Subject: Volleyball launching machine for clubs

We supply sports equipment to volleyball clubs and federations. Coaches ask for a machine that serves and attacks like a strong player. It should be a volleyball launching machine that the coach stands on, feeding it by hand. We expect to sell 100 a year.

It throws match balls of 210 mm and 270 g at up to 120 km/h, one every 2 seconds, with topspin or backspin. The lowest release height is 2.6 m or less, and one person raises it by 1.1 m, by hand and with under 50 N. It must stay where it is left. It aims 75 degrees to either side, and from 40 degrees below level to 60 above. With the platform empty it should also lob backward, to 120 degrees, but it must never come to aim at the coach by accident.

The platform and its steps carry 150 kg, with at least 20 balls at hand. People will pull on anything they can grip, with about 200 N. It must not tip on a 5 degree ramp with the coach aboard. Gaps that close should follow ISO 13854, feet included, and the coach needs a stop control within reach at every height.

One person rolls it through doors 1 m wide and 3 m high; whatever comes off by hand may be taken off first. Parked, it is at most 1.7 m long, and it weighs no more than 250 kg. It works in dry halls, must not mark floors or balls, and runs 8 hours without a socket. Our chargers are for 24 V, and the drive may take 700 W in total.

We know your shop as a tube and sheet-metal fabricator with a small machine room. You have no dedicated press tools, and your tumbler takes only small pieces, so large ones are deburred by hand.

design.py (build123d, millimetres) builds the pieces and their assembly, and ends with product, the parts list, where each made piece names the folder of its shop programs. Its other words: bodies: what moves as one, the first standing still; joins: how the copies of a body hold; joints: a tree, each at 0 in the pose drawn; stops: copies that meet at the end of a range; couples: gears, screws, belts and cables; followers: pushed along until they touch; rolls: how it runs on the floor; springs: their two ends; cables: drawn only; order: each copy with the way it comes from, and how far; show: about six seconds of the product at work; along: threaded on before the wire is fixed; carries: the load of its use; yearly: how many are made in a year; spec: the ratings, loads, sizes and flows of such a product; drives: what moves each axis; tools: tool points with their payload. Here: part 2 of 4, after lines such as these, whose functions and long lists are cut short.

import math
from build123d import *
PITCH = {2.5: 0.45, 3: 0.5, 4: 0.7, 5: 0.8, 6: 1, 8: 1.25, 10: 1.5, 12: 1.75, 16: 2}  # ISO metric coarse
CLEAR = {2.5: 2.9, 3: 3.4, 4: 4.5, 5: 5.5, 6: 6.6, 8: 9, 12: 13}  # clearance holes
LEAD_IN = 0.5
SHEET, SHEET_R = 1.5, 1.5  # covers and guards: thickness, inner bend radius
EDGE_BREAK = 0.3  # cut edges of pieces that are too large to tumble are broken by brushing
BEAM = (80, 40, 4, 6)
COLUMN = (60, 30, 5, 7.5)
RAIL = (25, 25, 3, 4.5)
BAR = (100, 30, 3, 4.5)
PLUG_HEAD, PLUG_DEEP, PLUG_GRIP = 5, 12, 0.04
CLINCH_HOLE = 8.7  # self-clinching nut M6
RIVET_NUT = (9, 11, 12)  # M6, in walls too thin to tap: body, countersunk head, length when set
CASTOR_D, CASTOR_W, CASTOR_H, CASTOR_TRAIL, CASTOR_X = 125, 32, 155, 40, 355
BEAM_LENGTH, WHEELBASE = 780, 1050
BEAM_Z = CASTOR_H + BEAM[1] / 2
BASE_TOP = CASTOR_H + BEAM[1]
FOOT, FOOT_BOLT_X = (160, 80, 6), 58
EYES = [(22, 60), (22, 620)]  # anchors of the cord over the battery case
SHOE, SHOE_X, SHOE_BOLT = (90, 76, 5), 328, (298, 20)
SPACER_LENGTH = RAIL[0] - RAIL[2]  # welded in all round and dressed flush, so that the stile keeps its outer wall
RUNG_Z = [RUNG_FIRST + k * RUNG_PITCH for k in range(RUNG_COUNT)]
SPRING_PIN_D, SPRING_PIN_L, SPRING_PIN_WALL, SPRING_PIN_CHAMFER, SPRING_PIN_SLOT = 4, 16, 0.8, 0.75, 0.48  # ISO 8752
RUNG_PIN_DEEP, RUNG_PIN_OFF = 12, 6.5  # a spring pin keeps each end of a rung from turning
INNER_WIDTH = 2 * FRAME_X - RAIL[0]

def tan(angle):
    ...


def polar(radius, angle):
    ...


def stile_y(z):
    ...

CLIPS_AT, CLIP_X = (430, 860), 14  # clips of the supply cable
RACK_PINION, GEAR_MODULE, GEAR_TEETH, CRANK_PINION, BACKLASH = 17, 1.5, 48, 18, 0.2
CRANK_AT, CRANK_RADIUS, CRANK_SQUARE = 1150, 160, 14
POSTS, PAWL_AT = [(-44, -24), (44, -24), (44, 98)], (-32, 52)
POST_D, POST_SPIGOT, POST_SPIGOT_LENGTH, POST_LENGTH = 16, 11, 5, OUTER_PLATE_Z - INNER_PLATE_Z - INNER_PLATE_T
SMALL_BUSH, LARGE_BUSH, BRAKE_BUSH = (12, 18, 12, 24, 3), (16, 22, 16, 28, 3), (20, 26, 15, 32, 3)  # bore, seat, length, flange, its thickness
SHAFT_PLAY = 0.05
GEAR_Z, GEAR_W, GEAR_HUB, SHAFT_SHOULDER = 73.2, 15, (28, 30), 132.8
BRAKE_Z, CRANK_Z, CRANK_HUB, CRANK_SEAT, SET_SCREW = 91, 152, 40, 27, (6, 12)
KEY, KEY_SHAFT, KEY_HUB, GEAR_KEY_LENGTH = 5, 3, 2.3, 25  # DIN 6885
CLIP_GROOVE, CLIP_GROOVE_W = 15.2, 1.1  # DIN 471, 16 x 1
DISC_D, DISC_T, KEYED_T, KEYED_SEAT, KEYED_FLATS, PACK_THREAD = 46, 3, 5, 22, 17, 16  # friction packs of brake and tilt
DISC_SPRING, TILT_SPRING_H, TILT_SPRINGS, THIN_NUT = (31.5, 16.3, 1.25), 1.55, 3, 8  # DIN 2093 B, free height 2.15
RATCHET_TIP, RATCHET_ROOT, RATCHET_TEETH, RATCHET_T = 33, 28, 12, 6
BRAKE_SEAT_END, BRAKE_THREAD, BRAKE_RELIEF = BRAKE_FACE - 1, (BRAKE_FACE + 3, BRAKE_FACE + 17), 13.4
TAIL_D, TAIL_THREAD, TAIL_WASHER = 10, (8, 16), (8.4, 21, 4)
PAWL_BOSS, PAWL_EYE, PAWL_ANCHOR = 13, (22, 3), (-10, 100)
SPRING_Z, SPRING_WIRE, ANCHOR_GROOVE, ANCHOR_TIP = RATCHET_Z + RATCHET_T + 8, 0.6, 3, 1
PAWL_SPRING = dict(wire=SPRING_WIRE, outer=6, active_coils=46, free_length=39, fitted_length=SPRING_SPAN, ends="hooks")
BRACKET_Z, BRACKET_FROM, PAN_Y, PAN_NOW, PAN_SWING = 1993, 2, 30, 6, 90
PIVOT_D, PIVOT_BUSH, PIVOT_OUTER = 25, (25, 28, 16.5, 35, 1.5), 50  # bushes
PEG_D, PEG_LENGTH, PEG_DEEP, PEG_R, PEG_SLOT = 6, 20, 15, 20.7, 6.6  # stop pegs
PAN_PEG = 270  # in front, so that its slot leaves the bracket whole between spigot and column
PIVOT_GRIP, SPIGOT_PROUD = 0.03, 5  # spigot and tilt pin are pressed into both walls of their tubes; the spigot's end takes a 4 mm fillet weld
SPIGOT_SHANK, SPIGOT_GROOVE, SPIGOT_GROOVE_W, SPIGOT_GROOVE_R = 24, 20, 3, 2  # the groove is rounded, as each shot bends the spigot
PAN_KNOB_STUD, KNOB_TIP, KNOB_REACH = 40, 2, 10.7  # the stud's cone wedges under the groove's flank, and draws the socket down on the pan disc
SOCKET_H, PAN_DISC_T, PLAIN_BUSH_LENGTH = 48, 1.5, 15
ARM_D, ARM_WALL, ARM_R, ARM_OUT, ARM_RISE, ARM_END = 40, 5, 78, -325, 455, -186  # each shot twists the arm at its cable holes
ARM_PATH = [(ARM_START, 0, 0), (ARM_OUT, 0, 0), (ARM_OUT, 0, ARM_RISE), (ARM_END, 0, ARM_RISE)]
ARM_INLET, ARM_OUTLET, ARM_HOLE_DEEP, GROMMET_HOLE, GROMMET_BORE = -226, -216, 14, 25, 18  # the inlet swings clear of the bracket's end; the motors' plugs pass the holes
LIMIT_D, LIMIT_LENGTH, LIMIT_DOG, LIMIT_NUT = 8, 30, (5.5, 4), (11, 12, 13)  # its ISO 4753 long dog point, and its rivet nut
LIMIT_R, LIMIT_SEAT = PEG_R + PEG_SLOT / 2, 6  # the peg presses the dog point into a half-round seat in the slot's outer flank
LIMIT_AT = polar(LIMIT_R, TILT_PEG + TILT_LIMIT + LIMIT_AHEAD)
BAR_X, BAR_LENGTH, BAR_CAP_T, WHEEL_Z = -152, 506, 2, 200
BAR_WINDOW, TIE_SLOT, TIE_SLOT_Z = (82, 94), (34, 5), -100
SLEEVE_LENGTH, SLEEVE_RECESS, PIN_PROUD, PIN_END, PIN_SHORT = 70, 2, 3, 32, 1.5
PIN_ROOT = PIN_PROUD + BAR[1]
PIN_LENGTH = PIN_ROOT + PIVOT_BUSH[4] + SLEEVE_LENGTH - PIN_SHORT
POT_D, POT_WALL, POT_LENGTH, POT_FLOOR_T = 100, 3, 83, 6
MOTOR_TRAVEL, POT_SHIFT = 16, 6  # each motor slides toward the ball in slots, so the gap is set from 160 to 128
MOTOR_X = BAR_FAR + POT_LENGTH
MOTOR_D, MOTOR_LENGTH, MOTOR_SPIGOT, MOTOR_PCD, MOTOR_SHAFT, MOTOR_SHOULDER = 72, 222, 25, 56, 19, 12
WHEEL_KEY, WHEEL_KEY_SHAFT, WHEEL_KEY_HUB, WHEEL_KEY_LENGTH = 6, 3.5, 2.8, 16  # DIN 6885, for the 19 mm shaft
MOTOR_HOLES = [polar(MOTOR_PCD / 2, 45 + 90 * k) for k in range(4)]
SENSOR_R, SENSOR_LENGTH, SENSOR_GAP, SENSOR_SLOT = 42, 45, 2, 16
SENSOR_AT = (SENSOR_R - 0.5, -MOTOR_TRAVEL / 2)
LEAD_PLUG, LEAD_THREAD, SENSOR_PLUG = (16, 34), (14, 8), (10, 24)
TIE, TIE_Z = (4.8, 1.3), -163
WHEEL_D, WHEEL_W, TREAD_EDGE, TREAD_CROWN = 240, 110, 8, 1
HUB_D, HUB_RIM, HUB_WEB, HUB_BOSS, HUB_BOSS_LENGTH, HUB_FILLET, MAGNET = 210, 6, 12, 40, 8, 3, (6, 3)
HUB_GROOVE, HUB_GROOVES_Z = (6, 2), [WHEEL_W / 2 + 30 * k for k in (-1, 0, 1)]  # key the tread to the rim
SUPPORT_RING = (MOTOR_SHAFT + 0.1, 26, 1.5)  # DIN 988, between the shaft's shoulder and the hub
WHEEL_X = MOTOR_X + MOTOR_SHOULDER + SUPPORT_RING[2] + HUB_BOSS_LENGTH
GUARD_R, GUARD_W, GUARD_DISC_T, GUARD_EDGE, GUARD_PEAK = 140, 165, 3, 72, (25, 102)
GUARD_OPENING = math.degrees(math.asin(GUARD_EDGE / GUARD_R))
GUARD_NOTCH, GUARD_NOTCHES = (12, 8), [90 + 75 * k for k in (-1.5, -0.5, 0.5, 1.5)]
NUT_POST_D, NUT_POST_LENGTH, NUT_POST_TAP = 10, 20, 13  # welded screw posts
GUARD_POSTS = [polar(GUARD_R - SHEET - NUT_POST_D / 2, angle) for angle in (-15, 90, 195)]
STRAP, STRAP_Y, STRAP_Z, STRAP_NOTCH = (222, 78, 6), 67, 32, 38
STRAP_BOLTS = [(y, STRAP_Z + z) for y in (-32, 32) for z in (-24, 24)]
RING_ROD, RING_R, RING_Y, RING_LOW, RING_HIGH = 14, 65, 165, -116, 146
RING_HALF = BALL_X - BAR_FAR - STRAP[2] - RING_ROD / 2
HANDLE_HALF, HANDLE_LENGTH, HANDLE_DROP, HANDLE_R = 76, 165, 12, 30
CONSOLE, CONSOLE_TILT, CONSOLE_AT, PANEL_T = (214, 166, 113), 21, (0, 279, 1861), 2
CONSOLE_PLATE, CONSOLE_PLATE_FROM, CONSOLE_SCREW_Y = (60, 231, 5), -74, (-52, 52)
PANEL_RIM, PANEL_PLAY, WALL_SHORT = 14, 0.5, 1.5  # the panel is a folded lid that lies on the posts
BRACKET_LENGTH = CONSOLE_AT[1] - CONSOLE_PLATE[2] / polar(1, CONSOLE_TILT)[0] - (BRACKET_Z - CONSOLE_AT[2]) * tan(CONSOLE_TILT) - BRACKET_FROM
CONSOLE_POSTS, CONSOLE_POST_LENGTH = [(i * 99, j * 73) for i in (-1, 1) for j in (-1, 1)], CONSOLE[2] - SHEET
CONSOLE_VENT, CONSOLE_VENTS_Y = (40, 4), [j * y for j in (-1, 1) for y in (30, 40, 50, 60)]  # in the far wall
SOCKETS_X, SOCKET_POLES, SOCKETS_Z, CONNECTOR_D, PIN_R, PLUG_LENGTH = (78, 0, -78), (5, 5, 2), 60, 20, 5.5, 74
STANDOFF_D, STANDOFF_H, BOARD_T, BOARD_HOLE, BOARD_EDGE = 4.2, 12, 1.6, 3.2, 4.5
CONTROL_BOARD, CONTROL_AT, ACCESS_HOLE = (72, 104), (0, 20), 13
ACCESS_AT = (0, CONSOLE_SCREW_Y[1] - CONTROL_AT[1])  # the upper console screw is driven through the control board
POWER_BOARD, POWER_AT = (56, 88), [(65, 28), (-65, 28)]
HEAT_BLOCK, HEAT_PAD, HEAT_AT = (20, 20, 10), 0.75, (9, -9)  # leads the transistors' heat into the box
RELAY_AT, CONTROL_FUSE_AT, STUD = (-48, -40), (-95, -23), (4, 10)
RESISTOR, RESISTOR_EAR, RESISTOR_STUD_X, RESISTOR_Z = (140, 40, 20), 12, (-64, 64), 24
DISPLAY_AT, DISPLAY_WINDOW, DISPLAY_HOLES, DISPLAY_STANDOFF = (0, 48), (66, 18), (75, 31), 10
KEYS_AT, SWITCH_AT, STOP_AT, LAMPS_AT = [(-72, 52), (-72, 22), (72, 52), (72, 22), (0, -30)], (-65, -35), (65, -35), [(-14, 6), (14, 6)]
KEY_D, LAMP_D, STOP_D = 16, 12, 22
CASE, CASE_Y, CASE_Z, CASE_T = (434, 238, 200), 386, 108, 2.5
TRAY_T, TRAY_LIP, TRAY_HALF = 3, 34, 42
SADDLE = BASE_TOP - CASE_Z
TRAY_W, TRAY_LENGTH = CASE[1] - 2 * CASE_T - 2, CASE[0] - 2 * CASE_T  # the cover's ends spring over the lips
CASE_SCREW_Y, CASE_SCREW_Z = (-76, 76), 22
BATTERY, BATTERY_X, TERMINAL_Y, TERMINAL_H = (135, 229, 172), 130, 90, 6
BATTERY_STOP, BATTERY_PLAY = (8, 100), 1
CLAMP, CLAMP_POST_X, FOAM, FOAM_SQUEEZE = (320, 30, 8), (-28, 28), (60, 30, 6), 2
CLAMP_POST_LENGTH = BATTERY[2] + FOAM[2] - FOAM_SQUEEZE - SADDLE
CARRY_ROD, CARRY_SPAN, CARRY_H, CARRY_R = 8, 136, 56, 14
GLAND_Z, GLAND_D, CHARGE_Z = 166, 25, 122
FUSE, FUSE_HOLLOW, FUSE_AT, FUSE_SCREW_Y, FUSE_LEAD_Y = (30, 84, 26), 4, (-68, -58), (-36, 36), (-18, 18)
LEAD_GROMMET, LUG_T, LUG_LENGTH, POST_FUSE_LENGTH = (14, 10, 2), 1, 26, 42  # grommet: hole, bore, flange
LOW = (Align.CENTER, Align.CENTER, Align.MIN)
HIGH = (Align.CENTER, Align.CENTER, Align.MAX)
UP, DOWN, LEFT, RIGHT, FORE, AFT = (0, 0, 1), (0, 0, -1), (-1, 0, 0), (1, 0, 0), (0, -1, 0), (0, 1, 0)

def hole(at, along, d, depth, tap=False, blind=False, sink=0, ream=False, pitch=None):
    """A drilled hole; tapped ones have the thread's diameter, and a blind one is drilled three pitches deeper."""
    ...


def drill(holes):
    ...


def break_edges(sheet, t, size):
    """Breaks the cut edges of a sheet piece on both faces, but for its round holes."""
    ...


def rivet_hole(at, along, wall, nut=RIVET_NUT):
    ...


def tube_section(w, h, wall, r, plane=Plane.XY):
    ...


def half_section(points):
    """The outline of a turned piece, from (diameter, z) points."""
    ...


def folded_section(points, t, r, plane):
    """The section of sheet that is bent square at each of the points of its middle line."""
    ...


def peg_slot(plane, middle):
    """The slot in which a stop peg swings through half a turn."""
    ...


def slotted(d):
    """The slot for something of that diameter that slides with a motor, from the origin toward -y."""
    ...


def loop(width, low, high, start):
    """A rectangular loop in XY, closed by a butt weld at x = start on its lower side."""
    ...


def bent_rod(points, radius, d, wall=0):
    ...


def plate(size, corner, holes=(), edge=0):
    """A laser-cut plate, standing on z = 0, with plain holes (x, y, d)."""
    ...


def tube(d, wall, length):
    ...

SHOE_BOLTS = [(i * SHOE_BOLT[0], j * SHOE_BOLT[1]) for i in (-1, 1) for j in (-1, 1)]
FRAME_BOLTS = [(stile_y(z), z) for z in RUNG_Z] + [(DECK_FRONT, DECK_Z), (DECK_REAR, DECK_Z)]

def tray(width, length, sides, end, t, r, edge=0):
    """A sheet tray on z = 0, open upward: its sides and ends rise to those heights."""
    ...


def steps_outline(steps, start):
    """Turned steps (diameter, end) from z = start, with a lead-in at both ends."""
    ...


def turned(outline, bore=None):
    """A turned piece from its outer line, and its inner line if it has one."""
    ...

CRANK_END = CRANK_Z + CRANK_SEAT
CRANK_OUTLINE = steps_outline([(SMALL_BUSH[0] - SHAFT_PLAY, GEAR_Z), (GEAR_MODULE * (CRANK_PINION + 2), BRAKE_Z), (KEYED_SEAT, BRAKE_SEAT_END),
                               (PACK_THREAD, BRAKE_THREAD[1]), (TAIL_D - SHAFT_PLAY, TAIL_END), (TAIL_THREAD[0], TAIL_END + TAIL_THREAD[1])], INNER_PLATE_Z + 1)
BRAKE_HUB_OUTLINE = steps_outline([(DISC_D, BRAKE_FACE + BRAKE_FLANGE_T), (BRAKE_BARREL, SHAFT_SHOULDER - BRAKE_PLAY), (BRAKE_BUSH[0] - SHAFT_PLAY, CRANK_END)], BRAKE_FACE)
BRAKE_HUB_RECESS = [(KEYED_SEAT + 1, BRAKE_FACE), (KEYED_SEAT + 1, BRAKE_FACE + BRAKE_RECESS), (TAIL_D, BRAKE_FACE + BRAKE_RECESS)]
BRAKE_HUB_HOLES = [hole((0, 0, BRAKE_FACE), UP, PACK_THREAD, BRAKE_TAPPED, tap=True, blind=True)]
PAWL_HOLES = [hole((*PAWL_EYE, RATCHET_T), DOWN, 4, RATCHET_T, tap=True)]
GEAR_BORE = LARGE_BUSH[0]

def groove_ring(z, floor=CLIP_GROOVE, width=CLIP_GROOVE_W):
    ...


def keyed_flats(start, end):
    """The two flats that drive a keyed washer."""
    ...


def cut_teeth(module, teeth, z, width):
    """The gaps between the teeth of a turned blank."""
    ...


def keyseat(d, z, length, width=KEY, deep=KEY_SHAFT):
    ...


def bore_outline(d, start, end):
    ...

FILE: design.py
GEAR_OUTLINE = steps_outline([(GEAR_MODULE * (GEAR_TEETH + 2), GEAR_W), GEAR_HUB], 0)


def make_lift_gear():
    with BuildPart() as part:
        add(turned(GEAR_OUTLINE, bore_outline(GEAR_BORE, 0, GEAR_HUB[1])))
        add(cut_teeth(GEAR_MODULE, GEAR_TEETH, 0, GEAR_W), mode=Mode.SUBTRACT)
        Box(GEAR_BORE / 2 + KEY_HUB, KEY, GEAR_HUB[1], align=(Align.MIN, Align.CENTER, Align.MIN), mode=Mode.SUBTRACT)
    return part.part


def make_crank_shaft():
    with BuildPart() as part:
        add(turned(CRANK_OUTLINE))
        add(cut_teeth(GEAR_MODULE, CRANK_PINION, GEAR_Z, BRAKE_Z - GEAR_Z), mode=Mode.SUBTRACT)
        keyed_flats(BRAKE_Z, BRAKE_SEAT_END)
        revolve(groove_ring(BRAKE_SEAT_END, BRAKE_RELIEF, BRAKE_THREAD[0] - BRAKE_SEAT_END), Axis.Z, mode=Mode.SUBTRACT)
    return part.part


def crank_square():
    with BuildSketch(Plane.XY.offset(CRANK_Z)) as square:
        Rectangle(CRANK_SQUARE - SHAFT_PLAY, CRANK_SQUARE - SHAFT_PLAY)
    return square.sketch


def make_brake_hub():
    with BuildPart() as part:
        add(turned(BRAKE_HUB_OUTLINE, BRAKE_HUB_RECESS + [(TAIL_D, CRANK_END)]))
        drill(BRAKE_HUB_HOLES)
        with Locations((0, 0, CRANK_Z)):
            Cylinder(BRAKE_BUSH[0], CRANK_SEAT, align=LOW, mode=Mode.SUBTRACT)
        extrude(crank_square(), CRANK_SEAT)
        with Locations((0, 0, CRANK_Z)):
            Cylinder(TAIL_D / 2, CRANK_SEAT, align=LOW, mode=Mode.SUBTRACT)
    return part.part


def keyed_window(stock=0):
    with BuildSketch() as window:
        RectangleRounded(KEYED_FLATS - 2 * stock, KEYED_SEAT + 0.4 - 2 * stock, 4 - stock)
    return window.sketch


def make_keyed_washer():
    with BuildPart() as part:
        Cylinder(DISC_D / 2, KEYED_T, align=LOW)
        extrude(keyed_window(), KEYED_T, mode=Mode.SUBTRACT)
    return part.part


def make_friction_disc():
    with BuildPart() as part:
        with BuildSketch():
            Circle(DISC_D / 2)
            Circle(KEYED_SEAT / 2 + 0.2, mode=Mode.SUBTRACT)
        extrude(amount=DISC_T)
    return part.part


def make_ratchet():
    with BuildPart() as part:
        with BuildSketch():
            Polygon(*[polar(r, 360 * k / RATCHET_TEETH) for k in range(RATCHET_TEETH) for r in (RATCHET_ROOT, RATCHET_TIP)], align=None)
            Circle(KEYED_SEAT / 2 + 0.15, mode=Mode.SUBTRACT)
        extrude(amount=RATCHET_T)
    return part.part


def make_pawl():
    x, y = -RATCHET_ROOT - PAWL_AT[0] - 0.1, -PAWL_AT[1] + 0.1
    with BuildPart() as part:
        with BuildSketch():
            Polygon((x, y + 0.35), (x - 5, y + 14), (8, 0), (-11, 0), (x - 15, y + 10), (x - 7, y), align=None)
            Circle(PAWL_BOSS)
            SlotCenterPoint((PAWL_EYE[0] / 2, PAWL_EYE[1] / 2), PAWL_EYE, 14)
            Circle(POST_D / 2 + 0.1, mode=Mode.SUBTRACT)
        extrude(amount=RATCHET_T)
        drill(PAWL_HOLES)
    return part.part


def make_pawl_spring():
    with BuildPart() as part:
        Cylinder(PAWL_SPRING["outer"] / 2, PAWL_SPRING["fitted_length"], align=LOW)
        Cylinder(PAWL_SPRING["outer"] / 2 - PAWL_SPRING["wire"], PAWL_SPRING["fitted_length"], align=LOW, mode=Mode.SUBTRACT)
    return part.part


# ---------------------------------------------------------------- pan and arm

SPIGOT_TOP = PAN_DISC_T + SOCKET_H + PIVOT_BUSH[4]
SPIGOT_FLANK_Z = PAN_DISC_T + (SOCKET_H + KNOB_TIP + SPIGOT_GROOVE) / 2 - KNOB_REACH
SPIGOT_FLOOR = (SPIGOT_FLANK_Z - SPIGOT_GROOVE_W, SPIGOT_FLANK_Z)
SPIGOT_OUTLINE = steps_outline([(SPIGOT_SHANK + PIVOT_GRIP, 0), (PIVOT_D - SHAFT_PLAY, SPIGOT_TOP)], -COLUMN[1] - SPIGOT_PROUD)
BRACKET_HOLES = [hole((0, PAN_Y - BRACKET_FROM, COLUMN[1] / 2), DOWN, SPIGOT_SHANK, COLUMN[1])]
SOCKET_OUTLINE, SOCKET_BORE = steps_outline([(PIVOT_OUTER, SOCKET_H)], 0), bore_outline(PIVOT_BUSH[1], 0, SOCKET_H)
SOCKET_HOLES = [hole((0, -PIVOT_OUTER / 2, SOCKET_H / 2), AFT, 8, 13, tap=True), hole((*polar(PEG_R, PAN_PEG), 0), UP, PEG_D - 0.02, PEG_DEEP, ream=True, blind=True)]
SLEEVE_OUTLINE = steps_outline([(PIVOT_OUTER, SLEEVE_LENGTH)], 0)
SLEEVE_BORE = bore_outline(PIVOT_BUSH[1], 0, SLEEVE_LENGTH - SLEEVE_RECESS) + [(PIVOT_BUSH[3] + 1, SLEEVE_LENGTH - SLEEVE_RECESS), (PIVOT_BUSH[3] + 1, SLEEVE_LENGTH)]
SLEEVE_HOLES = [hole((0, PEG_R, 0), UP, PEG_D - 0.02, PEG_DEEP, ream=True, blind=True)]
ARM_HOLES = [hole((ARM_INLET, 0, -ARM_D / 2), UP, GROMMET_HOLE, ARM_HOLE_DEEP), hole((ARM_OUTLET, ARM_D / 2, ARM_RISE), FORE, GROMMET_HOLE, ARM_HOLE_DEEP),
             hole((0, 0, ARM_D / 2), DOWN, PIVOT_OUTER, ARM_D)]


def bracket_slot():
    return peg_slot(Plane((0, PAN_Y - BRACKET_FROM, COLUMN[1] / 2)), PAN_PEG)


def make_top_bracket():
    with BuildPart() as part:
        extrude(tube_section(*COLUMN, Plane.XZ), BRACKET_LENGTH + COLUMN[1], dir=AFT)
        split(bisect_by=Plane((0, BRACKET_LENGTH, 0), z_dir=(0, -1, -tan(CONSOLE_TILT))))
        drill(BRACKET_HOLES)
        extrude(bracket_slot(), COLUMN[2] + 2, dir=DOWN, mode=Mode.SUBTRACT)
    return part.part


def make_pan_spigot():
    (low, high), deep = SPIGOT_FLOOR, (PIVOT_D - SPIGOT_GROOVE) / 2
    with BuildPart() as part:
        add(turned(SPIGOT_OUTLINE))
        with BuildSketch(Plane.XZ) as groove:
            Polygon((PIVOT_D / 2, high + deep), (SPIGOT_GROOVE / 2, high), (SPIGOT_GROOVE / 2, low), (PIVOT_D / 2, low - deep), align=None)
            fillet(groove.vertices().group_by(Axis.X)[0], SPIGOT_GROOVE_R)
        revolve(axis=Axis.Z, mode=Mode.SUBTRACT)
    return part.part


def make_pan_disc():  # a lining under the socket, notched for the stop peg
    with BuildPart() as part:
        with BuildSketch():
            Circle(PIVOT_OUTER / 2)
            Circle(PIVOT_D / 2 + 0.2, mode=Mode.SUBTRACT)
            SlotCenterPoint(polar(PIVOT_OUTER / 2, PAN_PEG), polar(PEG_R, PAN_PEG), PEG_D + 0.2, mode=Mode.SUBTRACT)
        extrude(amount=PAN_DISC_T)
    return part.part


def make_console_plate():
    return plate(CONSOLE_PLATE, 4, [(0, y - CONSOLE_PLATE_FROM - CONSOLE_PLATE[1] / 2, CLINCH_HOLE) for y in CONSOLE_SCREW_Y])


def make_pan_socket():
    with BuildPart() as part:
        add(turned(SOCKET_OUTLINE, SOCKET_BORE))
        drill(SOCKET_HOLES)
    return part.part


def make_arm():
    with BuildPart() as part:
        add(bent_rod(ARM_PATH, ARM_R, ARM_D, ARM_WALL))
        drill(ARM_HOLES)
    return part.part


def make_arm_cap():
    with BuildPart() as part:
        Cylinder(ARM_D / 2 - 1, BAR_CAP_T, align=LOW)
    return part.part


def make_tilt_sleeve():
    with BuildPart() as part:
        add(turned(SLEEVE_OUTLINE, SLEEVE_BORE))
        drill(SLEEVE_HOLES)
    return part.part


# ---------------------------------------------------------------- head

PIN_SEAT_END = PIN_LENGTH + PIN_SHORT + DISC_T + KEYED_T - 1
PIN_OUTLINE = steps_outline([(PIVOT_D + PIVOT_GRIP, PIN_ROOT), (PIVOT_D - SHAFT_PLAY, PIN_LENGTH), (KEYED_SEAT, PIN_SEAT_END), (PACK_THREAD, PIN_LENGTH + PIN_END)], 0)
PIN_THREAD = PIN_SEAT_END + 1.5 * PITCH[PACK_THREAD]
BAR_HOLES = [hole((BAR[1] / 2, 0, 0), LEFT, PIVOT_D, BAR[1])] + [rivet_hole((BAR[1] / 2, *at), LEFT, BAR[2]) for at in STRAP_BOLTS]
BAR_HOLES += [rivet_hole((BAR[1] / 2, *LIMIT_AT), LEFT, BAR[2], LIMIT_NUT)]
LIMIT_SEAT_HOLE = hole((-BAR[1] / 2, *LIMIT_AT), RIGHT, LIMIT_SEAT, BAR[2])
POT_HOLES = [hole((*polar(POT_D / 2, 150), POT_LENGTH - 10), (*polar(-1, 150), 0), 5, POT_WALL + 1)]
POT_FLOOR_HOLES = [hole((*SENSOR_AT, POT_FLOOR_T), DOWN, 8, POT_FLOOR_T, tap=True, pitch=1)]
NUT_POST_HOLES = [hole((0, 0, 0), DOWN, 5, NUT_POST_TAP, tap=True, blind=True)]
HUB_OUTLINE = [(HUB_BOSS - 2, -HUB_BOSS_LENGTH), (HUB_BOSS, 1 - HUB_BOSS_LENGTH), (HUB_BOSS, -HUB_FILLET), (HUB_BOSS + 2 * HUB_FILLET, 0), (HUB_D, 0), (HUB_D, WHEEL_W)]
HUB_BORE = bore_outline(MOTOR_SHAFT, -HUB_BOSS_LENGTH, HUB_WEB)[:2] + [(MOTOR_SHAFT, HUB_WEB)]
HUB_CUP = [(HUB_D - 2 * (HUB_RIM + HUB_FILLET), HUB_WEB), (HUB_D - 2 * HUB_RIM, HUB_WEB + HUB_FILLET), (HUB_D - 2 * HUB_RIM, WHEEL_W - 1), (HUB_D - 2 * HUB_RIM + 2, WHEEL_W)]
MAGNETS_AT = [(0, -SENSOR_R), (0, SENSOR_R)]
MAGNET_HOLES = [hole((*at, 0), UP, MAGNET[0] + 0.1, MAGNET[1] - 1, blind=True) for at in MAGNETS_AT]
RING_PATH = loop(2 * RING_HALF, -RING_HIGH, -RING_LOW, 0)
HANDLE_PATH = [(-HANDLE_HALF, 0, 0), (-HANDLE_HALF, HANDLE_LENGTH, 0), (HANDLE_HALF, HANDLE_LENGTH, 0), (HANDLE_HALF, 0, 0)]
BAR_FACE = Plane((-BAR[1] / 2, 0, 0), x_dir=AFT, z_dir=RIGHT)


def bar_windows():
    with BuildSketch(BAR_FACE) as windows:
        with Locations((0, POT_SHIFT - WHEEL_Z), (0, WHEEL_Z - POT_SHIFT)):
            SlotOverall(BAR_WINDOW[1], BAR_WINDOW[0], rotation=90)
    return windows.sketch


def bar_slots():
    with BuildSketch(BAR_FACE) as slots:
        add(peg_slot(Plane.XY, 180))
        with Locations((0, TIE_SLOT_Z)):
            SlotOverall(*TIE_SLOT)
    return slots.sketch


def make_head_bar():
    with BuildPart() as part:
        extrude(tube_section(BAR[1], BAR[0], *BAR[2:]), BAR_LENGTH / 2, both=True)
        chamfer(part.faces().filter_by(Axis.Z).edges(), EDGE_BREAK)
        extrude(bar_windows(), BAR[1], dir=RIGHT, mode=Mode.SUBTRACT)
        extrude(bar_slots(), BAR[2], dir=RIGHT, mode=Mode.SUBTRACT)
        drill([*BAR_HOLES, LIMIT_SEAT_HOLE])
    return part.part


def make_bar_cap():
    return plate((BAR[1] - 2, BAR[0] - 2, BAR_CAP_T), BAR[3] - 1)


def make_tilt_pin():
    with BuildPart() as part:
        add(turned(PIN_OUTLINE))
        keyed_flats(PIN_LENGTH, PIN_SEAT_END)
    return part.part


def make_motor_pot():
    with BuildPart() as part:
        add(tube(POT_D, POT_WALL, POT_LENGTH))
        drill(POT_HOLES)
    return part.part


def make_pot_floor():
    spigot_slot, screw_slot = slotted(MOTOR_SPIGOT + 0.2), slotted(CLEAR[6])
    with BuildPart() as part:
        with BuildSketch():
            with Locations((0, -POT_SHIFT)):
                Circle(POT_D / 2)
            add(spigot_slot, mode=Mode.SUBTRACT)
            with Locations(*MOTOR_HOLES):
                add(screw_slot, mode=Mode.SUBTRACT)
        extrude(amount=POT_FLOOR_T)
        drill(POT_FLOOR_HOLES)
    return part.part


def guard_side(t, holes):
    """A side of a wheel guard, cut away toward the ball (-y)."""
    x, y = polar(GUARD_R, -GUARD_OPENING)
    with BuildPart() as part:
        with BuildSketch() as flat:
            with BuildLine():
                ThreePointArc((x, y), (0, GUARD_R), (-x, y))
                Polyline((-x, y), (-GUARD_PEAK[0], -GUARD_PEAK[1]), (GUARD_PEAK[0], -GUARD_PEAK[1]), (x, y))
            make_face()
            fillet(flat.vertices().group_by(Axis.Y)[0], 60)
            for at, d in holes:
                with Locations(at):
                    Circle(d / 2, mode=Mode.SUBTRACT)
        extrude(amount=t)
    return part.part


def make_guard_disc():  # it slides with the motor, past the sensor's nut
    with BuildPart() as part:
        add(guard_side(GUARD_DISC_T, [((0, 0), MOTOR_SPIGOT + 1)] + [(at, CLEAR[6]) for at in MOTOR_HOLES]))
        with Locations((SENSOR_AT[0], -SENSOR_AT[1], 0)):
            add(extrude(slotted(SENSOR_SLOT), GUARD_DISC_T, mode=Mode.PRIVATE), mode=Mode.SUBTRACT)
    return part.part


def guard_notches(top):
    for angle in GUARD_NOTCHES:
        with Locations(Location((*polar(GUARD_R, angle), top), (0, 0, angle))):
            Box(2 * GUARD_NOTCH[1], *GUARD_NOTCH, align=HIGH, mode=Mode.SUBTRACT)


def make_guard_lid(edge=EDGE_BREAK):
    with BuildPart() as part:
        add(guard_side(SHEET, [(at, CLEAR[5]) for at in GUARD_POSTS]))
        guard_notches(SHEET)
        break_edges(part, SHEET, edge)
    return part.part


def make_guard_band():  # brushed in the flat
    with BuildPart() as part:
        with BuildSketch(Plane.XZ.rotated((0, 0, -GUARD_OPENING))):
            with Locations((GUARD_R, 0)):
                Rectangle(SHEET, GUARD_W, align=(Align.MAX, Align.MIN))
        revolve(axis=Axis.Z, revolution_arc=180 + 2 * GUARD_OPENING)
        guard_notches(GUARD_W)
        break_edges(part, SHEET, EDGE_BREAK)
    return part.part


def tapped_post(length):
    with BuildPart() as part:
        Cylinder(NUT_POST_D / 2, length, align=HIGH)
        drill(NUT_POST_HOLES)
    return part.part


def make_screw_post():
    return tapped_post(NUT_POST_LENGTH)


def hub_blank():
    with BuildPart() as part:
        add(turned(HUB_OUTLINE, HUB_BORE + HUB_CUP))
        for z in HUB_GROOVES_Z:
            revolve(groove_ring(z - HUB_GROOVE[0] / 2, HUB_D - 2 * HUB_GROOVE[1], HUB_GROOVE[0]), Axis.Z, mode=Mode.SUBTRACT)
    return part.part


def make_wheel_hub():  # its rim is grit-blasted and primed, so that the tread bonds as it cures
    # Each finished wheel is balanced by drilling its web; those holes are left out
    with BuildPart() as part:
        add(hub_blank())
        with Locations((0, 0, -HUB_BOSS_LENGTH)):
            Box(MOTOR_SHAFT / 2 + WHEEL_KEY_HUB, WHEEL_KEY, HUB_BOSS_LENGTH + HUB_WEB, align=(Align.MIN, Align.CENTER, Align.MIN), mode=Mode.SUBTRACT)
        drill(MAGNET_HOLES)
    return part.part


def make_tread():
    with BuildPart() as part:
        with BuildSketch(Plane.XZ) as section:
            inner, edge = HUB_D / 2, WHEEL_D / 2 - TREAD_CROWN
            Polygon((inner, 0), (edge, 0), (WHEEL_D / 2, WHEEL_W / 2), (edge, WHEEL_W), (inner, WHEEL_W), align=None)
            fillet(section.vertices().group_by(Axis.X)[1], TREAD_EDGE)
            with Locations([(inner, z) for z in HUB_GROOVES_Z]):
                Rectangle(2 * HUB_GROOVE[1], HUB_GROOVE[0])
        revolve(axis=Axis.Z)
    return part.part


def make_ball_ring():
    return bent_rod(RING_PATH, RING_R, RING_ROD)


def make_aiming_handle():
    return bent_rod(HANDLE_PATH, HANDLE_R, RING_ROD)


def make_ring_strap():
    return plate(STRAP, 4, [(y - STRAP_Y, z - STRAP_Z, CLEAR[6]) for y, z in STRAP_BOLTS] + [(-STRAP_Y, -STRAP_Z, STRAP_NOTCH)])


# ---------------------------------------------------------------- console


def board_holes(size, at=(0, 0)):
    return [(at[0] + i * (size[0] / 2 - BOARD_EDGE), at[1] + j * (size[1] / 2 - BOARD_EDGE)) for i in (-1, 1) for j in (-1, 1)]


STANDOFFS_AT = board_holes(CONTROL_BOARD, CONTROL_AT) + [p for at in POWER_AT for p in board_holes(POWER_BOARD, at)]
DISPLAY_POSTS = [(DISPLAY_AT[0] + i * DISPLAY_HOLES[0] / 2, DISPLAY_AT[1] + j * DISPLAY_HOLES[1] / 2) for i in (-1, 1) for j in (-1, 1)]


CONSOLE_POST_HOLES = NUT_POST_HOLES + [hole((0, 0, -CONSOLE_POST_LENGTH), UP, 5, NUT_POST_TAP, tap=True, blind=True)]
CORNER_HOLES = [hole((*at, 0), UP, CLEAR[5], PANEL_T) for at in CONSOLE_POSTS]


def make_console_box(edge=EDGE_BREAK):
    wall = CONSOLE[2] - WALL_SHORT
    with BuildPart() as part:
        add(tray(*CONSOLE[:2], [wall] * 2, wall, SHEET, SHEET_R, edge))
        drill([hole((*at, 0), UP, STANDOFF_D, SHEET) for at in STANDOFFS_AT] + CORNER_HOLES)
        drill([hole((0, y, 0), UP, CLEAR[6], SHEET) for y in CONSOLE_SCREW_Y] + [hole((*RELAY_AT, 0), UP, CLEAR[5], SHEET), hole((*CONTROL_FUSE_AT, 0), UP, STUD[0], SHEET)])
        drill([hole((x, -CONSOLE[1] / 2, SOCKETS_Z), AFT, CONNECTOR_D + 0.3, SHEET) for x in SOCKETS_X])
        drill([hole((x, -CONSOLE[1] / 2, RESISTOR_Z), AFT, STUD[0], SHEET) for x in RESISTOR_STUD_X])
        with BuildSketch(Plane.YZ.offset(-CONSOLE[0] / 2)):
            with Locations([(y, wall / 2) for y in CONSOLE_VENTS_Y]):
                SlotOverall(*CONSOLE_VENT, rotation=90)
        extrude(amount=SHEET, mode=Mode.SUBTRACT)
        break_edges(part, SHEET, edge)
    return part.part


def make_console_post():
    with BuildPart() as part:
        Cylinder(NUT_POST_D / 2, CONSOLE_POST_LENGTH, align=HIGH)
        drill(CONSOLE_POST_HOLES)
    return part.part

def make_console_panel():
    """Face down on z = 0, its rim toward +z."""
    holes = [(at, KEY_D + 0.2) for at in (*KEYS_AT, SWITCH_AT)] + [(at, LAMP_D + 0.2) for at in LAMPS_AT] + [(STOP_AT, STOP_D + 0.3)] + [(at, STANDOFF_D) for at in DISPLAY_POSTS]
    with BuildPart() as part:
        add(tray(*(side + 2 * (PANEL_PLAY + PANEL_T) for side in CONSOLE[:2]), [PANEL_RIM] * 2, PANEL_RIM, PANEL_T, PANEL_T))
        drill([hole((-x, y, 0), UP, d, PANEL_T) for (x, y), d in holes] + CORNER_HOLES)
        with BuildSketch():
            with Locations(DISPLAY_AT):
                RectangleRounded(*DISPLAY_WINDOW, 2)
        extrude(amount=PANEL_T, mode=Mode.SUBTRACT)
    return part.part


def make_heat_block():
    with BuildPart() as part:
        Box(*HEAT_BLOCK)
    return part.part


def make_control_board():
    return plate((*CONTROL_BOARD, BOARD_T), 2, [(*at, BOARD_HOLE) for at in board_holes(CONTROL_BOARD)] + [(*ACCESS_AT, ACCESS_HOLE)])


def make_power_board():
    return plate((*POWER_BOARD, BOARD_T), 2, [(*at, BOARD_HOLE) for at in board_holes(POWER_BOARD)])


# ---------------------------------------------------------------- battery case

TRAY_HOLES = [hole((i * TRAY_LENGTH / 2, y, CASE_SCREW_Z), (-i, 0, 0), CLINCH_HOLE, TRAY_T) for i in (-1, 1) for y in CASE_SCREW_Y]
CLAMP_HOLES = [hole((x, 0, 0), UP, CLEAR[5], CLAMP[2]) for x in CLAMP_POST_X]
CARRY_PATH = [(0, -CARRY_SPAN / 2, 0), (0, -CARRY_SPAN / 2, CARRY_H), (0, CARRY_SPAN / 2, CARRY_H), (0, CARRY_SPAN / 2, 0)]


def make_battery_tray(edge=EDGE_BREAK):
    t = TRAY_T / 2
    right = [(TRAY_HALF + t, SADDLE + t), (TRAY_HALF + t, t), (TRAY_LENGTH / 2 - t, t), (TRAY_LENGTH / 2 - t, TRAY_LIP)]
    with BuildPart() as part:
        extrude(folded_section([(-x, z) for x, z in right[::-1]] + right, TRAY_T, TRAY_T, Plane.XZ), TRAY_W / 2, both=True)
        break_edges(part, TRAY_T, edge)
        drill(TRAY_HOLES)
    return part.part


def make_battery_cover(edge=EDGE_BREAK):
    x, z = (CASE[0] - CASE_T) / 2, CASE[2] - CASE_T / 2
    with BuildPart() as part:
        extrude(folded_section([(-x, 0), (-x, z), (x, z), (x, 0)], CASE_T, CASE_T, Plane.XZ), CASE[1] / 2 - CASE_T, both=True)
        break_edges(part, CASE_T, edge)
        drill([hole((-CASE[0] / 2, y, CASE_SCREW_Z), RIGHT, CLEAR[6], CASE[0]) for y in CASE_SCREW_Y])
        drill([hole((FUSE_AT[0], FUSE_AT[1] + y, CASE[2]), DOWN, d, CASE_T) for ys, d in ((FUSE_SCREW_Y, CLEAR[4]), (FUSE_LEAD_Y, LEAD_GROMMET[0])) for y in ys])
    return part.part


def cover_wall():
    with BuildSketch() as flat:
        Rectangle(CASE[0], CASE[2], align=(Align.CENTER, Align.MIN))
        fillet(flat.vertices().group_by(Axis.Y)[-1], 2 * CASE_T)
        RectangleRounded(2 * TRAY_HALF + 2, 2 * SADDLE + 2, 4, mode=Mode.SUBTRACT)  # notch over the spine
    return flat.sketch


def make_battery_cover_front(edge=EDGE_BREAK):
    with BuildPart() as part:
        extrude(cover_wall(), CASE_T)
        break_edges(part, CASE_T, edge)
        drill([hole((0, GLAND_Z, 0), UP, GLAND_D + 0.3, CASE_T)])
    return part.part


def make_battery_cover_back(edge=EDGE_BREAK):
    with BuildPart() as part:
        extrude(cover_wall(), CASE_T)
        with BuildSketch(Plane.XY.shift_origin((0, GLAND_Z, 0))):  # vents
            with GridLocations(0, 12, 1, 3):
                SlotOverall(80, 5)
        extrude(amount=CASE_T, mode=Mode.SUBTRACT)
        break_edges(part, CASE_T, edge)
        drill([hole((0, CHARGE_Z, 0), UP, CONNECTOR_D + 0.3, CASE_T)])  # for the charger's socket
    return part.part


def make_carrying_handle():
    return bent_rod(CARRY_PATH, CARRY_R, CARRY_ROD)


def make_clamp_post():
    return tapped_post(CLAMP_POST_LENGTH)


def make_battery_clamp(edge=EDGE_BREAK):
    with BuildPart() as part:
        add(plate(CLAMP, 5, edge=edge))
        drill(CLAMP_HOLES)
    return part.part


def make_battery_stop():  # welded only along the side away from its battery
    with BuildPart() as part:
        Box(*BATTERY_STOP, BATTERY_STOP[0])
    return part.part


# ---------------------------------------------------------------- bought parts

HEX = {4: (7, 2.8), 5: (8, 3.5), 6: (10, 4), 8: (13, 5.3)}  # ISO 4017: across flats, height
BUTTON = {4: (7.6, 2.2), 5: (9.5, 2.75), 6: (10.5, 3.3), 8: (14, 4.4)}  # ISO 7380: diameter, height
CAP = {2.5: (4.5, 2.5), 3: (5.5, 3), 4: (7, 4), 5: (8.5, 5), 6: (10, 6), 8: (13, 8)}  # ISO 4762
RIVET_NUT_THREAD = -5


def make_screw(kind, d, length):
    with BuildPart() as part:
        Cylinder(d / 2, length, align=HIGH)
        top = 0
        if kind == "ISO4017":
            with BuildSketch():
                RegularPolygon(HEX[d][0] / 2, 6, major_radius=False)
            extrude(amount=HEX[d][1])
            return part.part
        if kind == "ISO10642":
            Cone(d / 2, 1.12 * d, 0.62 * d, align=HIGH)
        elif kind == "ISO7380":
            head, top = BUTTON[d]
            revolve(half_section([(0, 0), (head, 0), (head, 0.15 * top), (0.85 * head, 0.55 * top), (0.45 * head, top), (0, top)]), Axis.Z)
        else:
            head, top = CAP[d]
            Cylinder(head / 2, top, align=LOW)
        with BuildSketch(Plane.XY.offset(top)):
            RegularPolygon(0.3 * d, 6, major_radius=False)
        extrude(amount=-0.4 * d, mode=Mode.SUBTRACT)
    return part.part


def make_nut(d, flats, height, collar=0):
    with BuildPart() as part:
        with BuildSketch():
            RegularPolygon(flats / 2, 6, major_radius=False)
        extrude(amount=height)
        if collar:
            Cylinder(0.45 * flats, collar, align=LOW)
        Cylinder(d / 2, height + collar, align=LOW, mode=Mode.SUBTRACT)
    return part.part


def make_ring(bore, outer, height):
    return turned([(outer, 0), (outer, height)], [(bore, 0), (bore, height)])


def make_rivet_nut(d=6, nut=RIVET_NUT):  # the fold behind the wall is left out
    (body, head, length), neck = nut, d + 1.2
    return turned([(body, -length), (body, (body - head) / 2), (head, 0)], [(d, -length), (d, RIVET_NUT_THREAD), (neck, RIVET_NUT_THREAD), (neck, 0)])


def make_tilt_limit_screw():
    dog, threaded = LIMIT_DOG[0], LIMIT_LENGTH - LIMIT_DOG[1]
    with BuildPart() as part:
        add(make_screw("ISO4762", LIMIT_D, threaded))
        Cylinder(dog / 2, LIMIT_LENGTH, align=HIGH)
        chamfer(part.edges().sort_by(Axis.Z)[0], LEAD_IN)
    return part.part


def make_clinch_nut():
    return turned([(CLINCH_HOLE, -0.9), (CLINCH_HOLE, 0), (11, 0), (11, 4)], [(6, -0.9), (6, 4)])


def make_flanged_bush(bore, seat, length, flange, t):
    return turned([(seat - 0.8, t - length), (seat, t - length + 0.8), (seat, 0), (flange, 0), (flange, t)], [(bore, t - length), (bore, t)])


def make_disc_spring():
    outer, inner, t = DISC_SPRING
    return turned([(outer, 0), (outer, t)], [(inner, TILT_SPRING_H - t), (inner, TILT_SPRING_H)])


def make_set_screw(d, length):
    return turned([(0.8 * d, -length), (d, 0.1 * d - length), (d, 0)], [(0, -length), (0, -0.6 * d), (d / 2, -0.6 * d), (d / 2, 0)])


def make_stud():
    return turned([(STUD[0], 0), STUD])


def make_spring_pin_pin():
    with BuildPart() as pin:
        with Locations((0, 0, -SPRING_PIN_L / 2)):
            Cylinder(SPRING_PIN_D / 2, SPRING_PIN_L)
            chamfer(pin.edges().filter_by(GeomType.CIRCLE), SPRING_PIN_CHAMFER, 0.5 * SPRING_PIN_WALL)
            Cylinder(SPRING_PIN_D / 2 - SPRING_PIN_WALL, SPRING_PIN_L, mode=Mode.SUBTRACT)
        with Locations((0, -SPRING_PIN_D / 2, -SPRING_PIN_L / 2)):
            Box(SPRING_PIN_SLOT, SPRING_PIN_D, SPRING_PIN_L, mode=Mode.SUBTRACT)
    return pin.part


def make_circlip():
    inner = CLIP_GROOVE / 2
    with BuildPart() as part:
        with BuildSketch():
            with Locations((0, 0.44)):
                Circle(inner + 1.76)
            with Locations((0, -0.6 * inner)):
                Rectangle(10.1, inner, align=(Align.CENTER, Align.MAX))
            Circle(inner + 3.7, mode=Mode.INTERSECT)
            Circle(inner, mode=Mode.SUBTRACT)
            Rectangle(3.3, 2 * inner, align=(Align.CENTER, Align.MAX), mode=Mode.SUBTRACT)
            with Locations((-3.35, -9), (3.35, -9)):
                Circle(0.85, mode=Mode.SUBTRACT)
        extrude(amount=1)
    return part.part


def make_key(length, width=KEY):
    with BuildPart() as part:
        with BuildSketch():
            SlotOverall(length, width)
        extrude(amount=width)
    return part.part


def make_peg():
    return turned(steps_outline([(PEG_D, PEG_LENGTH)], 0))


def make_spring_anchor(groove_at):
    low, high = groove_at - 1.5, groove_at + 1.5
    return turned([(4, -5.5), (4, 0), (7, 0), (7, 3), (5, 3), (5, low), (ANCHOR_GROOVE, low), (ANCHOR_GROOVE, high), (7, high), (7, high + ANCHOR_TIP)])


def make_magnet():
    return turned([(MAGNET[0], 0), MAGNET])


def make_tube_plug(w, h, wall, r):
    with BuildPart() as part:
        with BuildSketch():
            RectangleRounded(w, h, r)
        extrude(amount=PLUG_HEAD)
        fillet(part.faces().sort_by(Axis.Z)[-1].edges(), 2)
        with BuildSketch():
            for inset, mode in ((wall - PLUG_GRIP, Mode.ADD), (wall + 2, Mode.SUBTRACT)):
                RectangleRounded(w - 2 * inset, h - 2 * inset, max(r - inset, 0.5), mode=mode)
        extrude(amount=-PLUG_DEEP)
    return part.part


def make_castor_head():
    with BuildPart() as part:
        Cylinder(25, 5, align=HIGH)
        Cylinder(6, 9.9, align=HIGH)
        with Locations((0, 0, -7.9)):
            Cylinder(8.5, 2, align=HIGH)  # riveted end of the king pin
        Cylinder(6, 25, align=LOW)
    return part.part


def make_castor_fork():
    top, axle, half, t = -5.2, CASTOR_D / 2 - CASTOR_H, 18, 2.5
    with BuildPart() as part:
        with BuildSketch(Plane.XZ):  # the legs sweep back from the swivel to the axle
            with BuildLine():
                Polyline((-30, top - 14), (-30, top), (34, top), (52, top - 18), (CASTOR_TRAIL + 11, axle))
                ThreePointArc((CASTOR_TRAIL + 11, axle), (CASTOR_TRAIL, axle - 11), (CASTOR_TRAIL - 11, axle))
                ThreePointArc((CASTOR_TRAIL - 11, axle), (8, top - 42), (-30, top - 14))
            make_face()
        extrude(amount=half + t, both=True)
        with Locations((0, 0, top - t)):
            Box(200, 2 * half, 200, align=HIGH, mode=Mode.SUBTRACT)
        with Locations((0, 0, top)):
            Cylinder(27, t, align=HIGH)
        with BuildSketch(Plane.XZ):  # brake pedal
            Polygon((40, top - 12), (40, top - 15), (74, top - 20), (98, top - 13), (98, top - 10), (74, top - 17), align=None)
        extrude(amount=half, both=True)
        with Locations(Location((CASTOR_TRAIL, 0, axle), (90, 0, 0))):
            Cylinder(6.8, 2 * (half + t) + 6)
            Cylinder(6.8, 2 * half, mode=Mode.SUBTRACT)
            Cylinder(4, 2 * half)
        Cylinder(6.1, 20, mode=Mode.SUBTRACT)
    return part.part


CASTOR_CORE = 96


def make_castor_wheel():
    with BuildPart() as part:
        with Locations(Location((CASTOR_TRAIL, 0, CASTOR_D / 2 - CASTOR_H), (90, 0, 0))):
            Cylinder(CASTOR_CORE / 2, CASTOR_W)
            Cylinder(CASTOR_CORE / 2 - 5, CASTOR_W, mode=Mode.SUBTRACT)
            Cylinder(CASTOR_CORE / 2 - 5, CASTOR_W - 8)
            Cylinder(14, 35.6)
            Cylinder(4.1, 36, mode=Mode.SUBTRACT)
    return part.part


def make_castor_tyre():
    with BuildPart() as part:
        with Locations(Location((CASTOR_TRAIL, 0, CASTOR_D / 2 - CASTOR_H), (90, 0, 0))):
            Cylinder(CASTOR_D / 2, CASTOR_W)
            fillet(part.edges().filter_by(GeomType.CIRCLE), 10)
            Cylinder(CASTOR_CORE / 2, CASTOR_W, mode=Mode.SUBTRACT)
    return part.part


def make_star_knob(d, height, hub, thread, stud, tip=None):
    with BuildPart() as part:
        with BuildSketch(Plane.XY.offset(height - d / 3)) as star:
            Circle(d / 2)
            with PolarLocations(d * 0.56, 7):
                Circle(d * 0.15, mode=Mode.SUBTRACT)
            fillet(star.vertices(), d * 0.06)
        extrude(amount=d / 3)
        fillet(part.faces().sort_by(Axis.Z)[-1].edges(), d * 0.04)
        Cylinder(hub / 2, height - d / 3, align=LOW)
        Cylinder(thread / 2, stud, align=HIGH)
        if tip:
            chamfer(part.faces().sort_by(Axis.Z)[0].edges(), (thread - tip) / 2)
    return part.part


def make_crank():
    with BuildPart() as part:
        Cylinder(21, CRANK_HUB, align=LOW)
        for y, width, low, high in ((0, 40, 14, CRANK_HUB - 1), (-CRANK_RADIUS, 23, 28, CRANK_HUB + 2)):
            with BuildSketch(Plane.XZ.offset(-y)):
                with Locations((0, (low + high) / 2)):
                    RectangleRounded(width, high - low, 5)
        loft()
        with Locations((0, -CRANK_RADIUS, 26)):
            Cylinder(13, 20, align=LOW)
            Cylinder(5, 112, align=LOW)  # the grip's spindle
            with Locations((0, 0, 110)):
                Cylinder(7, 4, align=LOW)
        Box(CRANK_SQUARE, CRANK_SQUARE, CRANK_HUB, align=LOW, mode=Mode.SUBTRACT)
        with Locations((0, 0, CRANK_SEAT)):
            Cylinder(12, CRANK_HUB, align=LOW, mode=Mode.SUBTRACT)
        drill([hole((0, 0, CRANK_SEAT / 2), AFT, SET_SCREW[0], CRANK_HUB)])
    return part.part


def make_crank_grip():
    return turned([(18, 0), (21, 12), (25, 60), (25, 86), (22, 93), (17, 95)], [(10.2, 0), (10.2, 89.4), (15, 89.4), (15, 95)])


def make_eye_bolt():
    with BuildPart() as part:
        Cylinder(10, 6, align=LOW)
        Cylinder(3, 13, align=HIGH)
        with Locations(Location((0, 0, 18), (90, 0, 0))):
            Torus(14, 4)
    return part.part


def make_cable_clip():
    with BuildPart() as part:
        with BuildSketch(Plane.XZ):
            with Locations((CLIP_X, 6.2)):
                Circle(6.2)
            with Locations((-5, 0)):
                Rectangle(5 + CLIP_X, 2.4, align=(Align.MIN, Align.MIN))
            with Locations((CLIP_X, 6.2)):
                Circle(5, mode=Mode.SUBTRACT)
        extrude(amount=5, both=True)
        Cylinder(CLEAR[4] / 2, 6, mode=Mode.SUBTRACT)
    return part.part


def make_grommet():
    """As it lies in the wall of the arm, whose axis is x."""
    with BuildPart() as part:
        with Locations(Rot(0, 90, 0)):
            Cylinder(ARM_D / 2 + 2, 40)
            Cylinder(ARM_D / 2 - ARM_WALL - 1.5, 40, mode=Mode.SUBTRACT)
        Cylinder(GROMMET_HOLE / 2 + 2, ARM_D, align=LOW, mode=Mode.INTERSECT)
        with BuildPart(mode=Mode.SUBTRACT):
            with Locations(Rot(0, 90, 0)):
                Cylinder(ARM_D / 2, 40)
                Cylinder(ARM_D / 2 - ARM_WALL, 40, mode=Mode.SUBTRACT)
            Cylinder(GROMMET_HOLE / 2, ARM_D, align=LOW, mode=Mode.SUBTRACT)
        Cylinder(GROMMET_BORE / 2, ARM_D, align=LOW, mode=Mode.SUBTRACT)
    return part.part


MOTOR_BEARINGS = ((22, 44, 12, -16), (12, 28, 8, -216))  # 60/22 and 6001: bore, outside, width, place
MOTOR_INLET = Location(Plane((*polar(MOTOR_D / 2 + 2, -45), -198), z_dir=(*polar(1, -45), 0)))  # the foot of its socket's thread
MOTOR_END = WHEEL_X - MOTOR_X + HUB_WEB - 1
MOTOR_KEY_Z = (MOTOR_SHOULDER + SUPPORT_RING[2] + MOTOR_END) / 2


def make_motor_stator():
    """Mounting face on z = 0: can, end shields, two magnets and two brushes."""
    d, back = MOTOR_D, -MOTOR_LENGTH
    outside = [(0, back + 3), (26, back + 3), (28, back), (40, back), (42, back + 14), (d - 6, back + 14), (d, back + 18), (d, -176), (d - 2, -175), (d, -174), (d, 0), (MOTOR_SPIGOT, 0), (MOTOR_SPIGOT, 3)]
    inside = [(22.5, 3), (22.5, -4), (44, -4), (44, -20), (d - 7, -20), (d - 7, -202), (28, -202), (28, -216), (16, -216), (16, -217), (0, -217)]
    with BuildPart() as part:
        revolve(half_section(outside + inside), Axis.Z)
        with BuildSketch(Plane.XY.offset(-155)):
            Circle((d - 7) / 2)
            Circle(25, mode=Mode.SUBTRACT)
            Rectangle(d, 18, mode=Mode.SUBTRACT)
        extrude(amount=120)
        with Locations((-24, 0, -185), (24, 0, -185)):
            Box(19, 8, 12)
        with Locations(MOTOR_INLET * Pos(0, 0, LEAD_THREAD[1])):
            Cylinder(LEAD_THREAD[0] / 2, LEAD_THREAD[1] + 4, align=HIGH)
        with Locations(*MOTOR_HOLES):
            Cylinder(3, 12, align=HIGH, mode=Mode.SUBTRACT)
    return part.part


def make_motor_rotor():
    steps = [(11.96, -208), (16, -194), (28, -176), (20, -168), (42, -155), (48.5, -35), (42, -24), (27, -16), (21.96, MOTOR_SHOULDER), (MOTOR_SHAFT - 0.02, MOTOR_END)]
    with BuildPart() as part:
        add(turned(steps_outline(steps, -216)))
        extrude(keyseat(MOTOR_SHAFT, MOTOR_KEY_Z, WHEEL_KEY_LENGTH, WHEEL_KEY, WHEEL_KEY_SHAFT), WHEEL_KEY, mode=Mode.SUBTRACT)
        with Locations((0, 0, MOTOR_END)):
            Cylinder(3, 18, align=HIGH, mode=Mode.SUBTRACT)
    return part.part


def make_motor_bearing(bore, outer, width, _):
    a, b = bore + 0.3 * (outer - bore), outer - 0.3 * (outer - bore)
    return turned([(outer, 0), (outer, width), (b, width), (b, width - 0.5), (a, width - 0.5), (a, width)], [(b, 0), (b, 0.5), (a, 0.5), (a, 0), (bore, 0), (bore, width)])


def make_speed_sensor():
    return turned([(8, -SENSOR_LENGTH), (8, 0)])


def make_cable_plug(d, length, thread, deep):
    return turned([(d, 0), (d, 0.6 * length), (0.65 * d, length)], [(thread, 0), (thread, deep), (0, deep), (0, length)])


def make_sensor_socket():
    d, length = SENSOR_PLUG
    return turned([(0.65 * d, -length), (d, -0.6 * length), (d, 0), (8, 0), (8, 6)])


def make_cable_tie():
    """Drawn round a motor's can and the sensor's socket that lies on its +x side."""
    can, socket = MOTOR_D / 2, SENSOR_PLUG[0] / 2
    angle = math.degrees(math.acos((can - socket) / (can + socket)))
    with BuildPart() as part:
        for t, mode in ((TIE[1], Mode.ADD), (0, Mode.SUBTRACT)):
            (x0, y0), (x1, y1) = polar(can + t, angle), polar(socket + t, angle)
            with BuildSketch():
                with BuildLine():
                    ThreePointArc((x0, y0), (-can - t, 0), (x0, -y0))
                    for j in (-1, 1):
                        Line((x0, j * y0), (can + socket + x1, j * y1))
                    ThreePointArc((can + socket + x1, y1), (can + 2 * socket + t, 0), (can + socket + x1, -y1))
                make_face()
            extrude(amount=TIE[0] / 2, both=True, mode=mode)
        with Locations((can + 2 * socket + TIE[1] / 2, 0, 0)):
            Box(5.6, 8, 7.9, align=(Align.MIN, Align.CENTER, Align.CENTER))
    return part.part


def make_panel_part(d, head, height, deep):
    """A switch or lamp with a threaded barrel, its head on z = 0 and two tabs behind."""
    with BuildPart() as part:
        revolve(half_section([(0, -deep), (d, -deep), (d, 0), (head, 0), (head - 2, 2), (0.75 * d, 2), (0.75 * d, height - 0.5), (0.75 * d - 1, height), (0, height)]), Axis.Z)
        with Locations((-d / 4, 0, -deep), (d / 4, 0, -deep)):
            Box(0.6, 2.8, 7, align=HIGH)
    return part.part


def make_stop_button():
    with BuildPart() as part:
        add(make_panel_part(STOP_D, 29.5, 12, 40))
        revolve(half_section([(0, 11), (18, 11), (18, 22), (30, 25), (30, 34), (22, 39), (0, 39)]), Axis.Z)
    return part.part


def make_display():
    with BuildPart() as part:
        add(plate((80, 36, 1.6), 1, [(x - DISPLAY_AT[0], y - DISPLAY_AT[1], 2.6) for x, y in DISPLAY_POSTS]))
        with Locations((0, 0, 1.6)):
            Box(69, 24.3, 7.6, align=LOW)
    return part.part


def make_socket(poles):
    with BuildPart() as part:
        add(turned([(CONNECTOR_D, -12), (CONNECTOR_D, 0), (26, 0), (26, 2), (CONNECTOR_D, 2), (CONNECTOR_D, 12)]))
        with Locations((0, 0, -12)):
            with PolarLocations(PIN_R, poles):
                Cylinder(1.2, 6, align=HIGH)
    return part.part


def make_plug():
    return turned([(26, 0), (26, 16), (22, 18), (22, 40), (14, 52), (12, PLUG_LENGTH)], [(CONNECTOR_D, 0), (CONNECTOR_D, 9.5), (0, 9.5), (0, PLUG_LENGTH)])


def make_socket_cap():
    return turned([(26, 0), (26, 11), (24, 12)], [(CONNECTOR_D, 0), (CONNECTOR_D, 9.5), (0, 9.5), (0, 12)])


def make_relay():
    with BuildPart() as part:
        add(plate((14, 18, 2), 3, [(0, 0, CLEAR[5])]))
        with Locations((0, -22, 0)):
            Box(28, 28, 26, align=LOW)
            with Locations((-8, 0, 26), (0, 0, 26), (8, 0, 26), (0, -9, 26), (0, 9, 26)):
                Box(1, 6.3, 10, align=LOW)
    return part.part


def make_control_fuse():
    with BuildPart() as part:
        add(plate((12, 18, 2), 3, [(0, 0, CLEAR[4])]))
        with Locations((0, -21, 0)):
            Box(12, 26, 28, align=LOW)
            with Locations((0, -8, 28), (0, 8, 28)):
                Box(6.3, 1, 8, align=LOW)
    return part.part


def make_brake_resistor():
    with BuildPart() as part:
        add(plate((*RESISTOR[:2], SHEET), 2, [(x, 0, CLEAR[4]) for x in RESISTOR_STUD_X]))
        Box(RESISTOR[0] - 2 * RESISTOR_EAR, *RESISTOR[1:], align=LOW)
    return part.part


def make_battery():
    with BuildPart() as part:
        add(plate(BATTERY, 6))
        with Locations((0, -TERMINAL_Y, BATTERY[2]), (0, TERMINAL_Y, BATTERY[2])):
            Cylinder(8, TERMINAL_H, align=LOW)
            with Locations((0, 0, TERMINAL_H)):
                Cylinder(3, 12, align=HIGH, mode=Mode.SUBTRACT)
    return part.part


def make_lug(length, width, height):
    """An M6 eye on z = 0, with its insulated body toward +x."""
    with BuildPart() as part:
        with BuildSketch():
            SlotCenterPoint((5, 0), (10, 0), 12)
            Circle(3.2, mode=Mode.SUBTRACT)
        extrude(amount=LUG_T)
        with BuildSketch(Plane.YZ.offset(length)):
            RectangleRounded(width, height, 3, align=(Align.CENTER, Align.MIN))
        extrude(amount=12 - length)
    return part.part


def make_lead_grommet():
    seat, bore, t = LEAD_GROMMET
    return turned([(seat, -CASE_T - t), (seat + t, -CASE_T), (seat, -CASE_T), (seat, 0), (seat + 2 * t, 0), (seat + 2 * t, t)], [(bore, -CASE_T - t), (bore, t)])


def make_fuse_holder():
    with BuildPart() as part:
        add(plate((FUSE[0], FUSE[1], 4), 3, [(0, y, CLEAR[4]) for y in FUSE_SCREW_Y]))
        Box(FUSE[0], FUSE[1] - 24, FUSE[2], align=LOW)
        fillet(part.faces().sort_by(Axis.Z)[-1].edges(), 2)
        Box(FUSE[0] - 8, FUSE[1] - 28, FUSE_HOLLOW, align=LOW, mode=Mode.SUBTRACT)
    return part.part


def make_gland():
    with BuildPart() as part:
        add(make_nut(9.5, 34, 7))
        add(turned([(GLAND_D, -10), (GLAND_D, 7), (30, 7), (30, 20), (24, 28), (16, 30)], [(9.5, -10), (9.5, 30)]))
    return part.part


# ---------------------------------------------------------------- places


def facing(at, toward, x=None):
    return Location(Plane(at, x_dir=x, z_dir=toward))


def spot(place, x=0, y=0, z=0):
    return tuple((place * Pos(x, y, z)).position)


def way(place, toward=UP):
    return tuple(round(v, 6) for v in Vector(spot(place, *toward)) - place.position)


SIDES = (-1, 1)
CASTORS = [Location((i * CASTOR_X, y, CASTOR_H), (0, 0, 90)) for y in (0, WHEELBASE) for i in SIDES]
CASTOR_NUTS = [place * Pos(0, 0, BEAM[2]) for place in CASTORS]
BEAM_PLUGS = [facing((i * BEAM_LENGTH / 2, y, BEAM_Z), (i, 0, 0), AFT) for y in (0, WHEELBASE) for i in SIDES]
EYE_BOLTS = [Pos(x, y, BASE_TOP) for x, y in EYES]
BASE_BOLTS = [Pos(i * FOOT_BOLT_X, y, BASE_TOP + FOOT[2]) for y in (0, WHEELBASE) for i in SIDES] + [Pos(x, WHEELBASE + y, BASE_TOP + SHOE[2]) for x, y in SHOE_BOLTS]
BASE_WASHERS = [facing((place.position.X, place.position.Y, CASTOR_H), DOWN) for place in BASE_BOLTS]
BASE_NUTS = [place * Pos(0, 0, 1.6) for place in BASE_WASHERS]
SPACERS = [facing((i * (INNER_WIDTH / 2 + RAIL[2]), *at), (i, 0, 0)) for i in SIDES for at in FRAME_BOLTS]
FRAME_WASHERS = [place * Pos(0, 0, SPACER_LENGTH) for place in SPACERS]
FRAME_SCREWS = [place * Pos(0, 0, 1.6) for place in FRAME_WASHERS]
RUNGS = [Pos(0, stile_y(z), z) for z in RUNG_Z]
RUNG_PINS = [rung * facing((i * (INNER_WIDTH / 2 - RUNG_PIN_DEEP), -RUNG_PIN_OFF, RUNG_PIN_OFF), (-i, 0, 0)) for rung in RUNGS for i in SIDES]
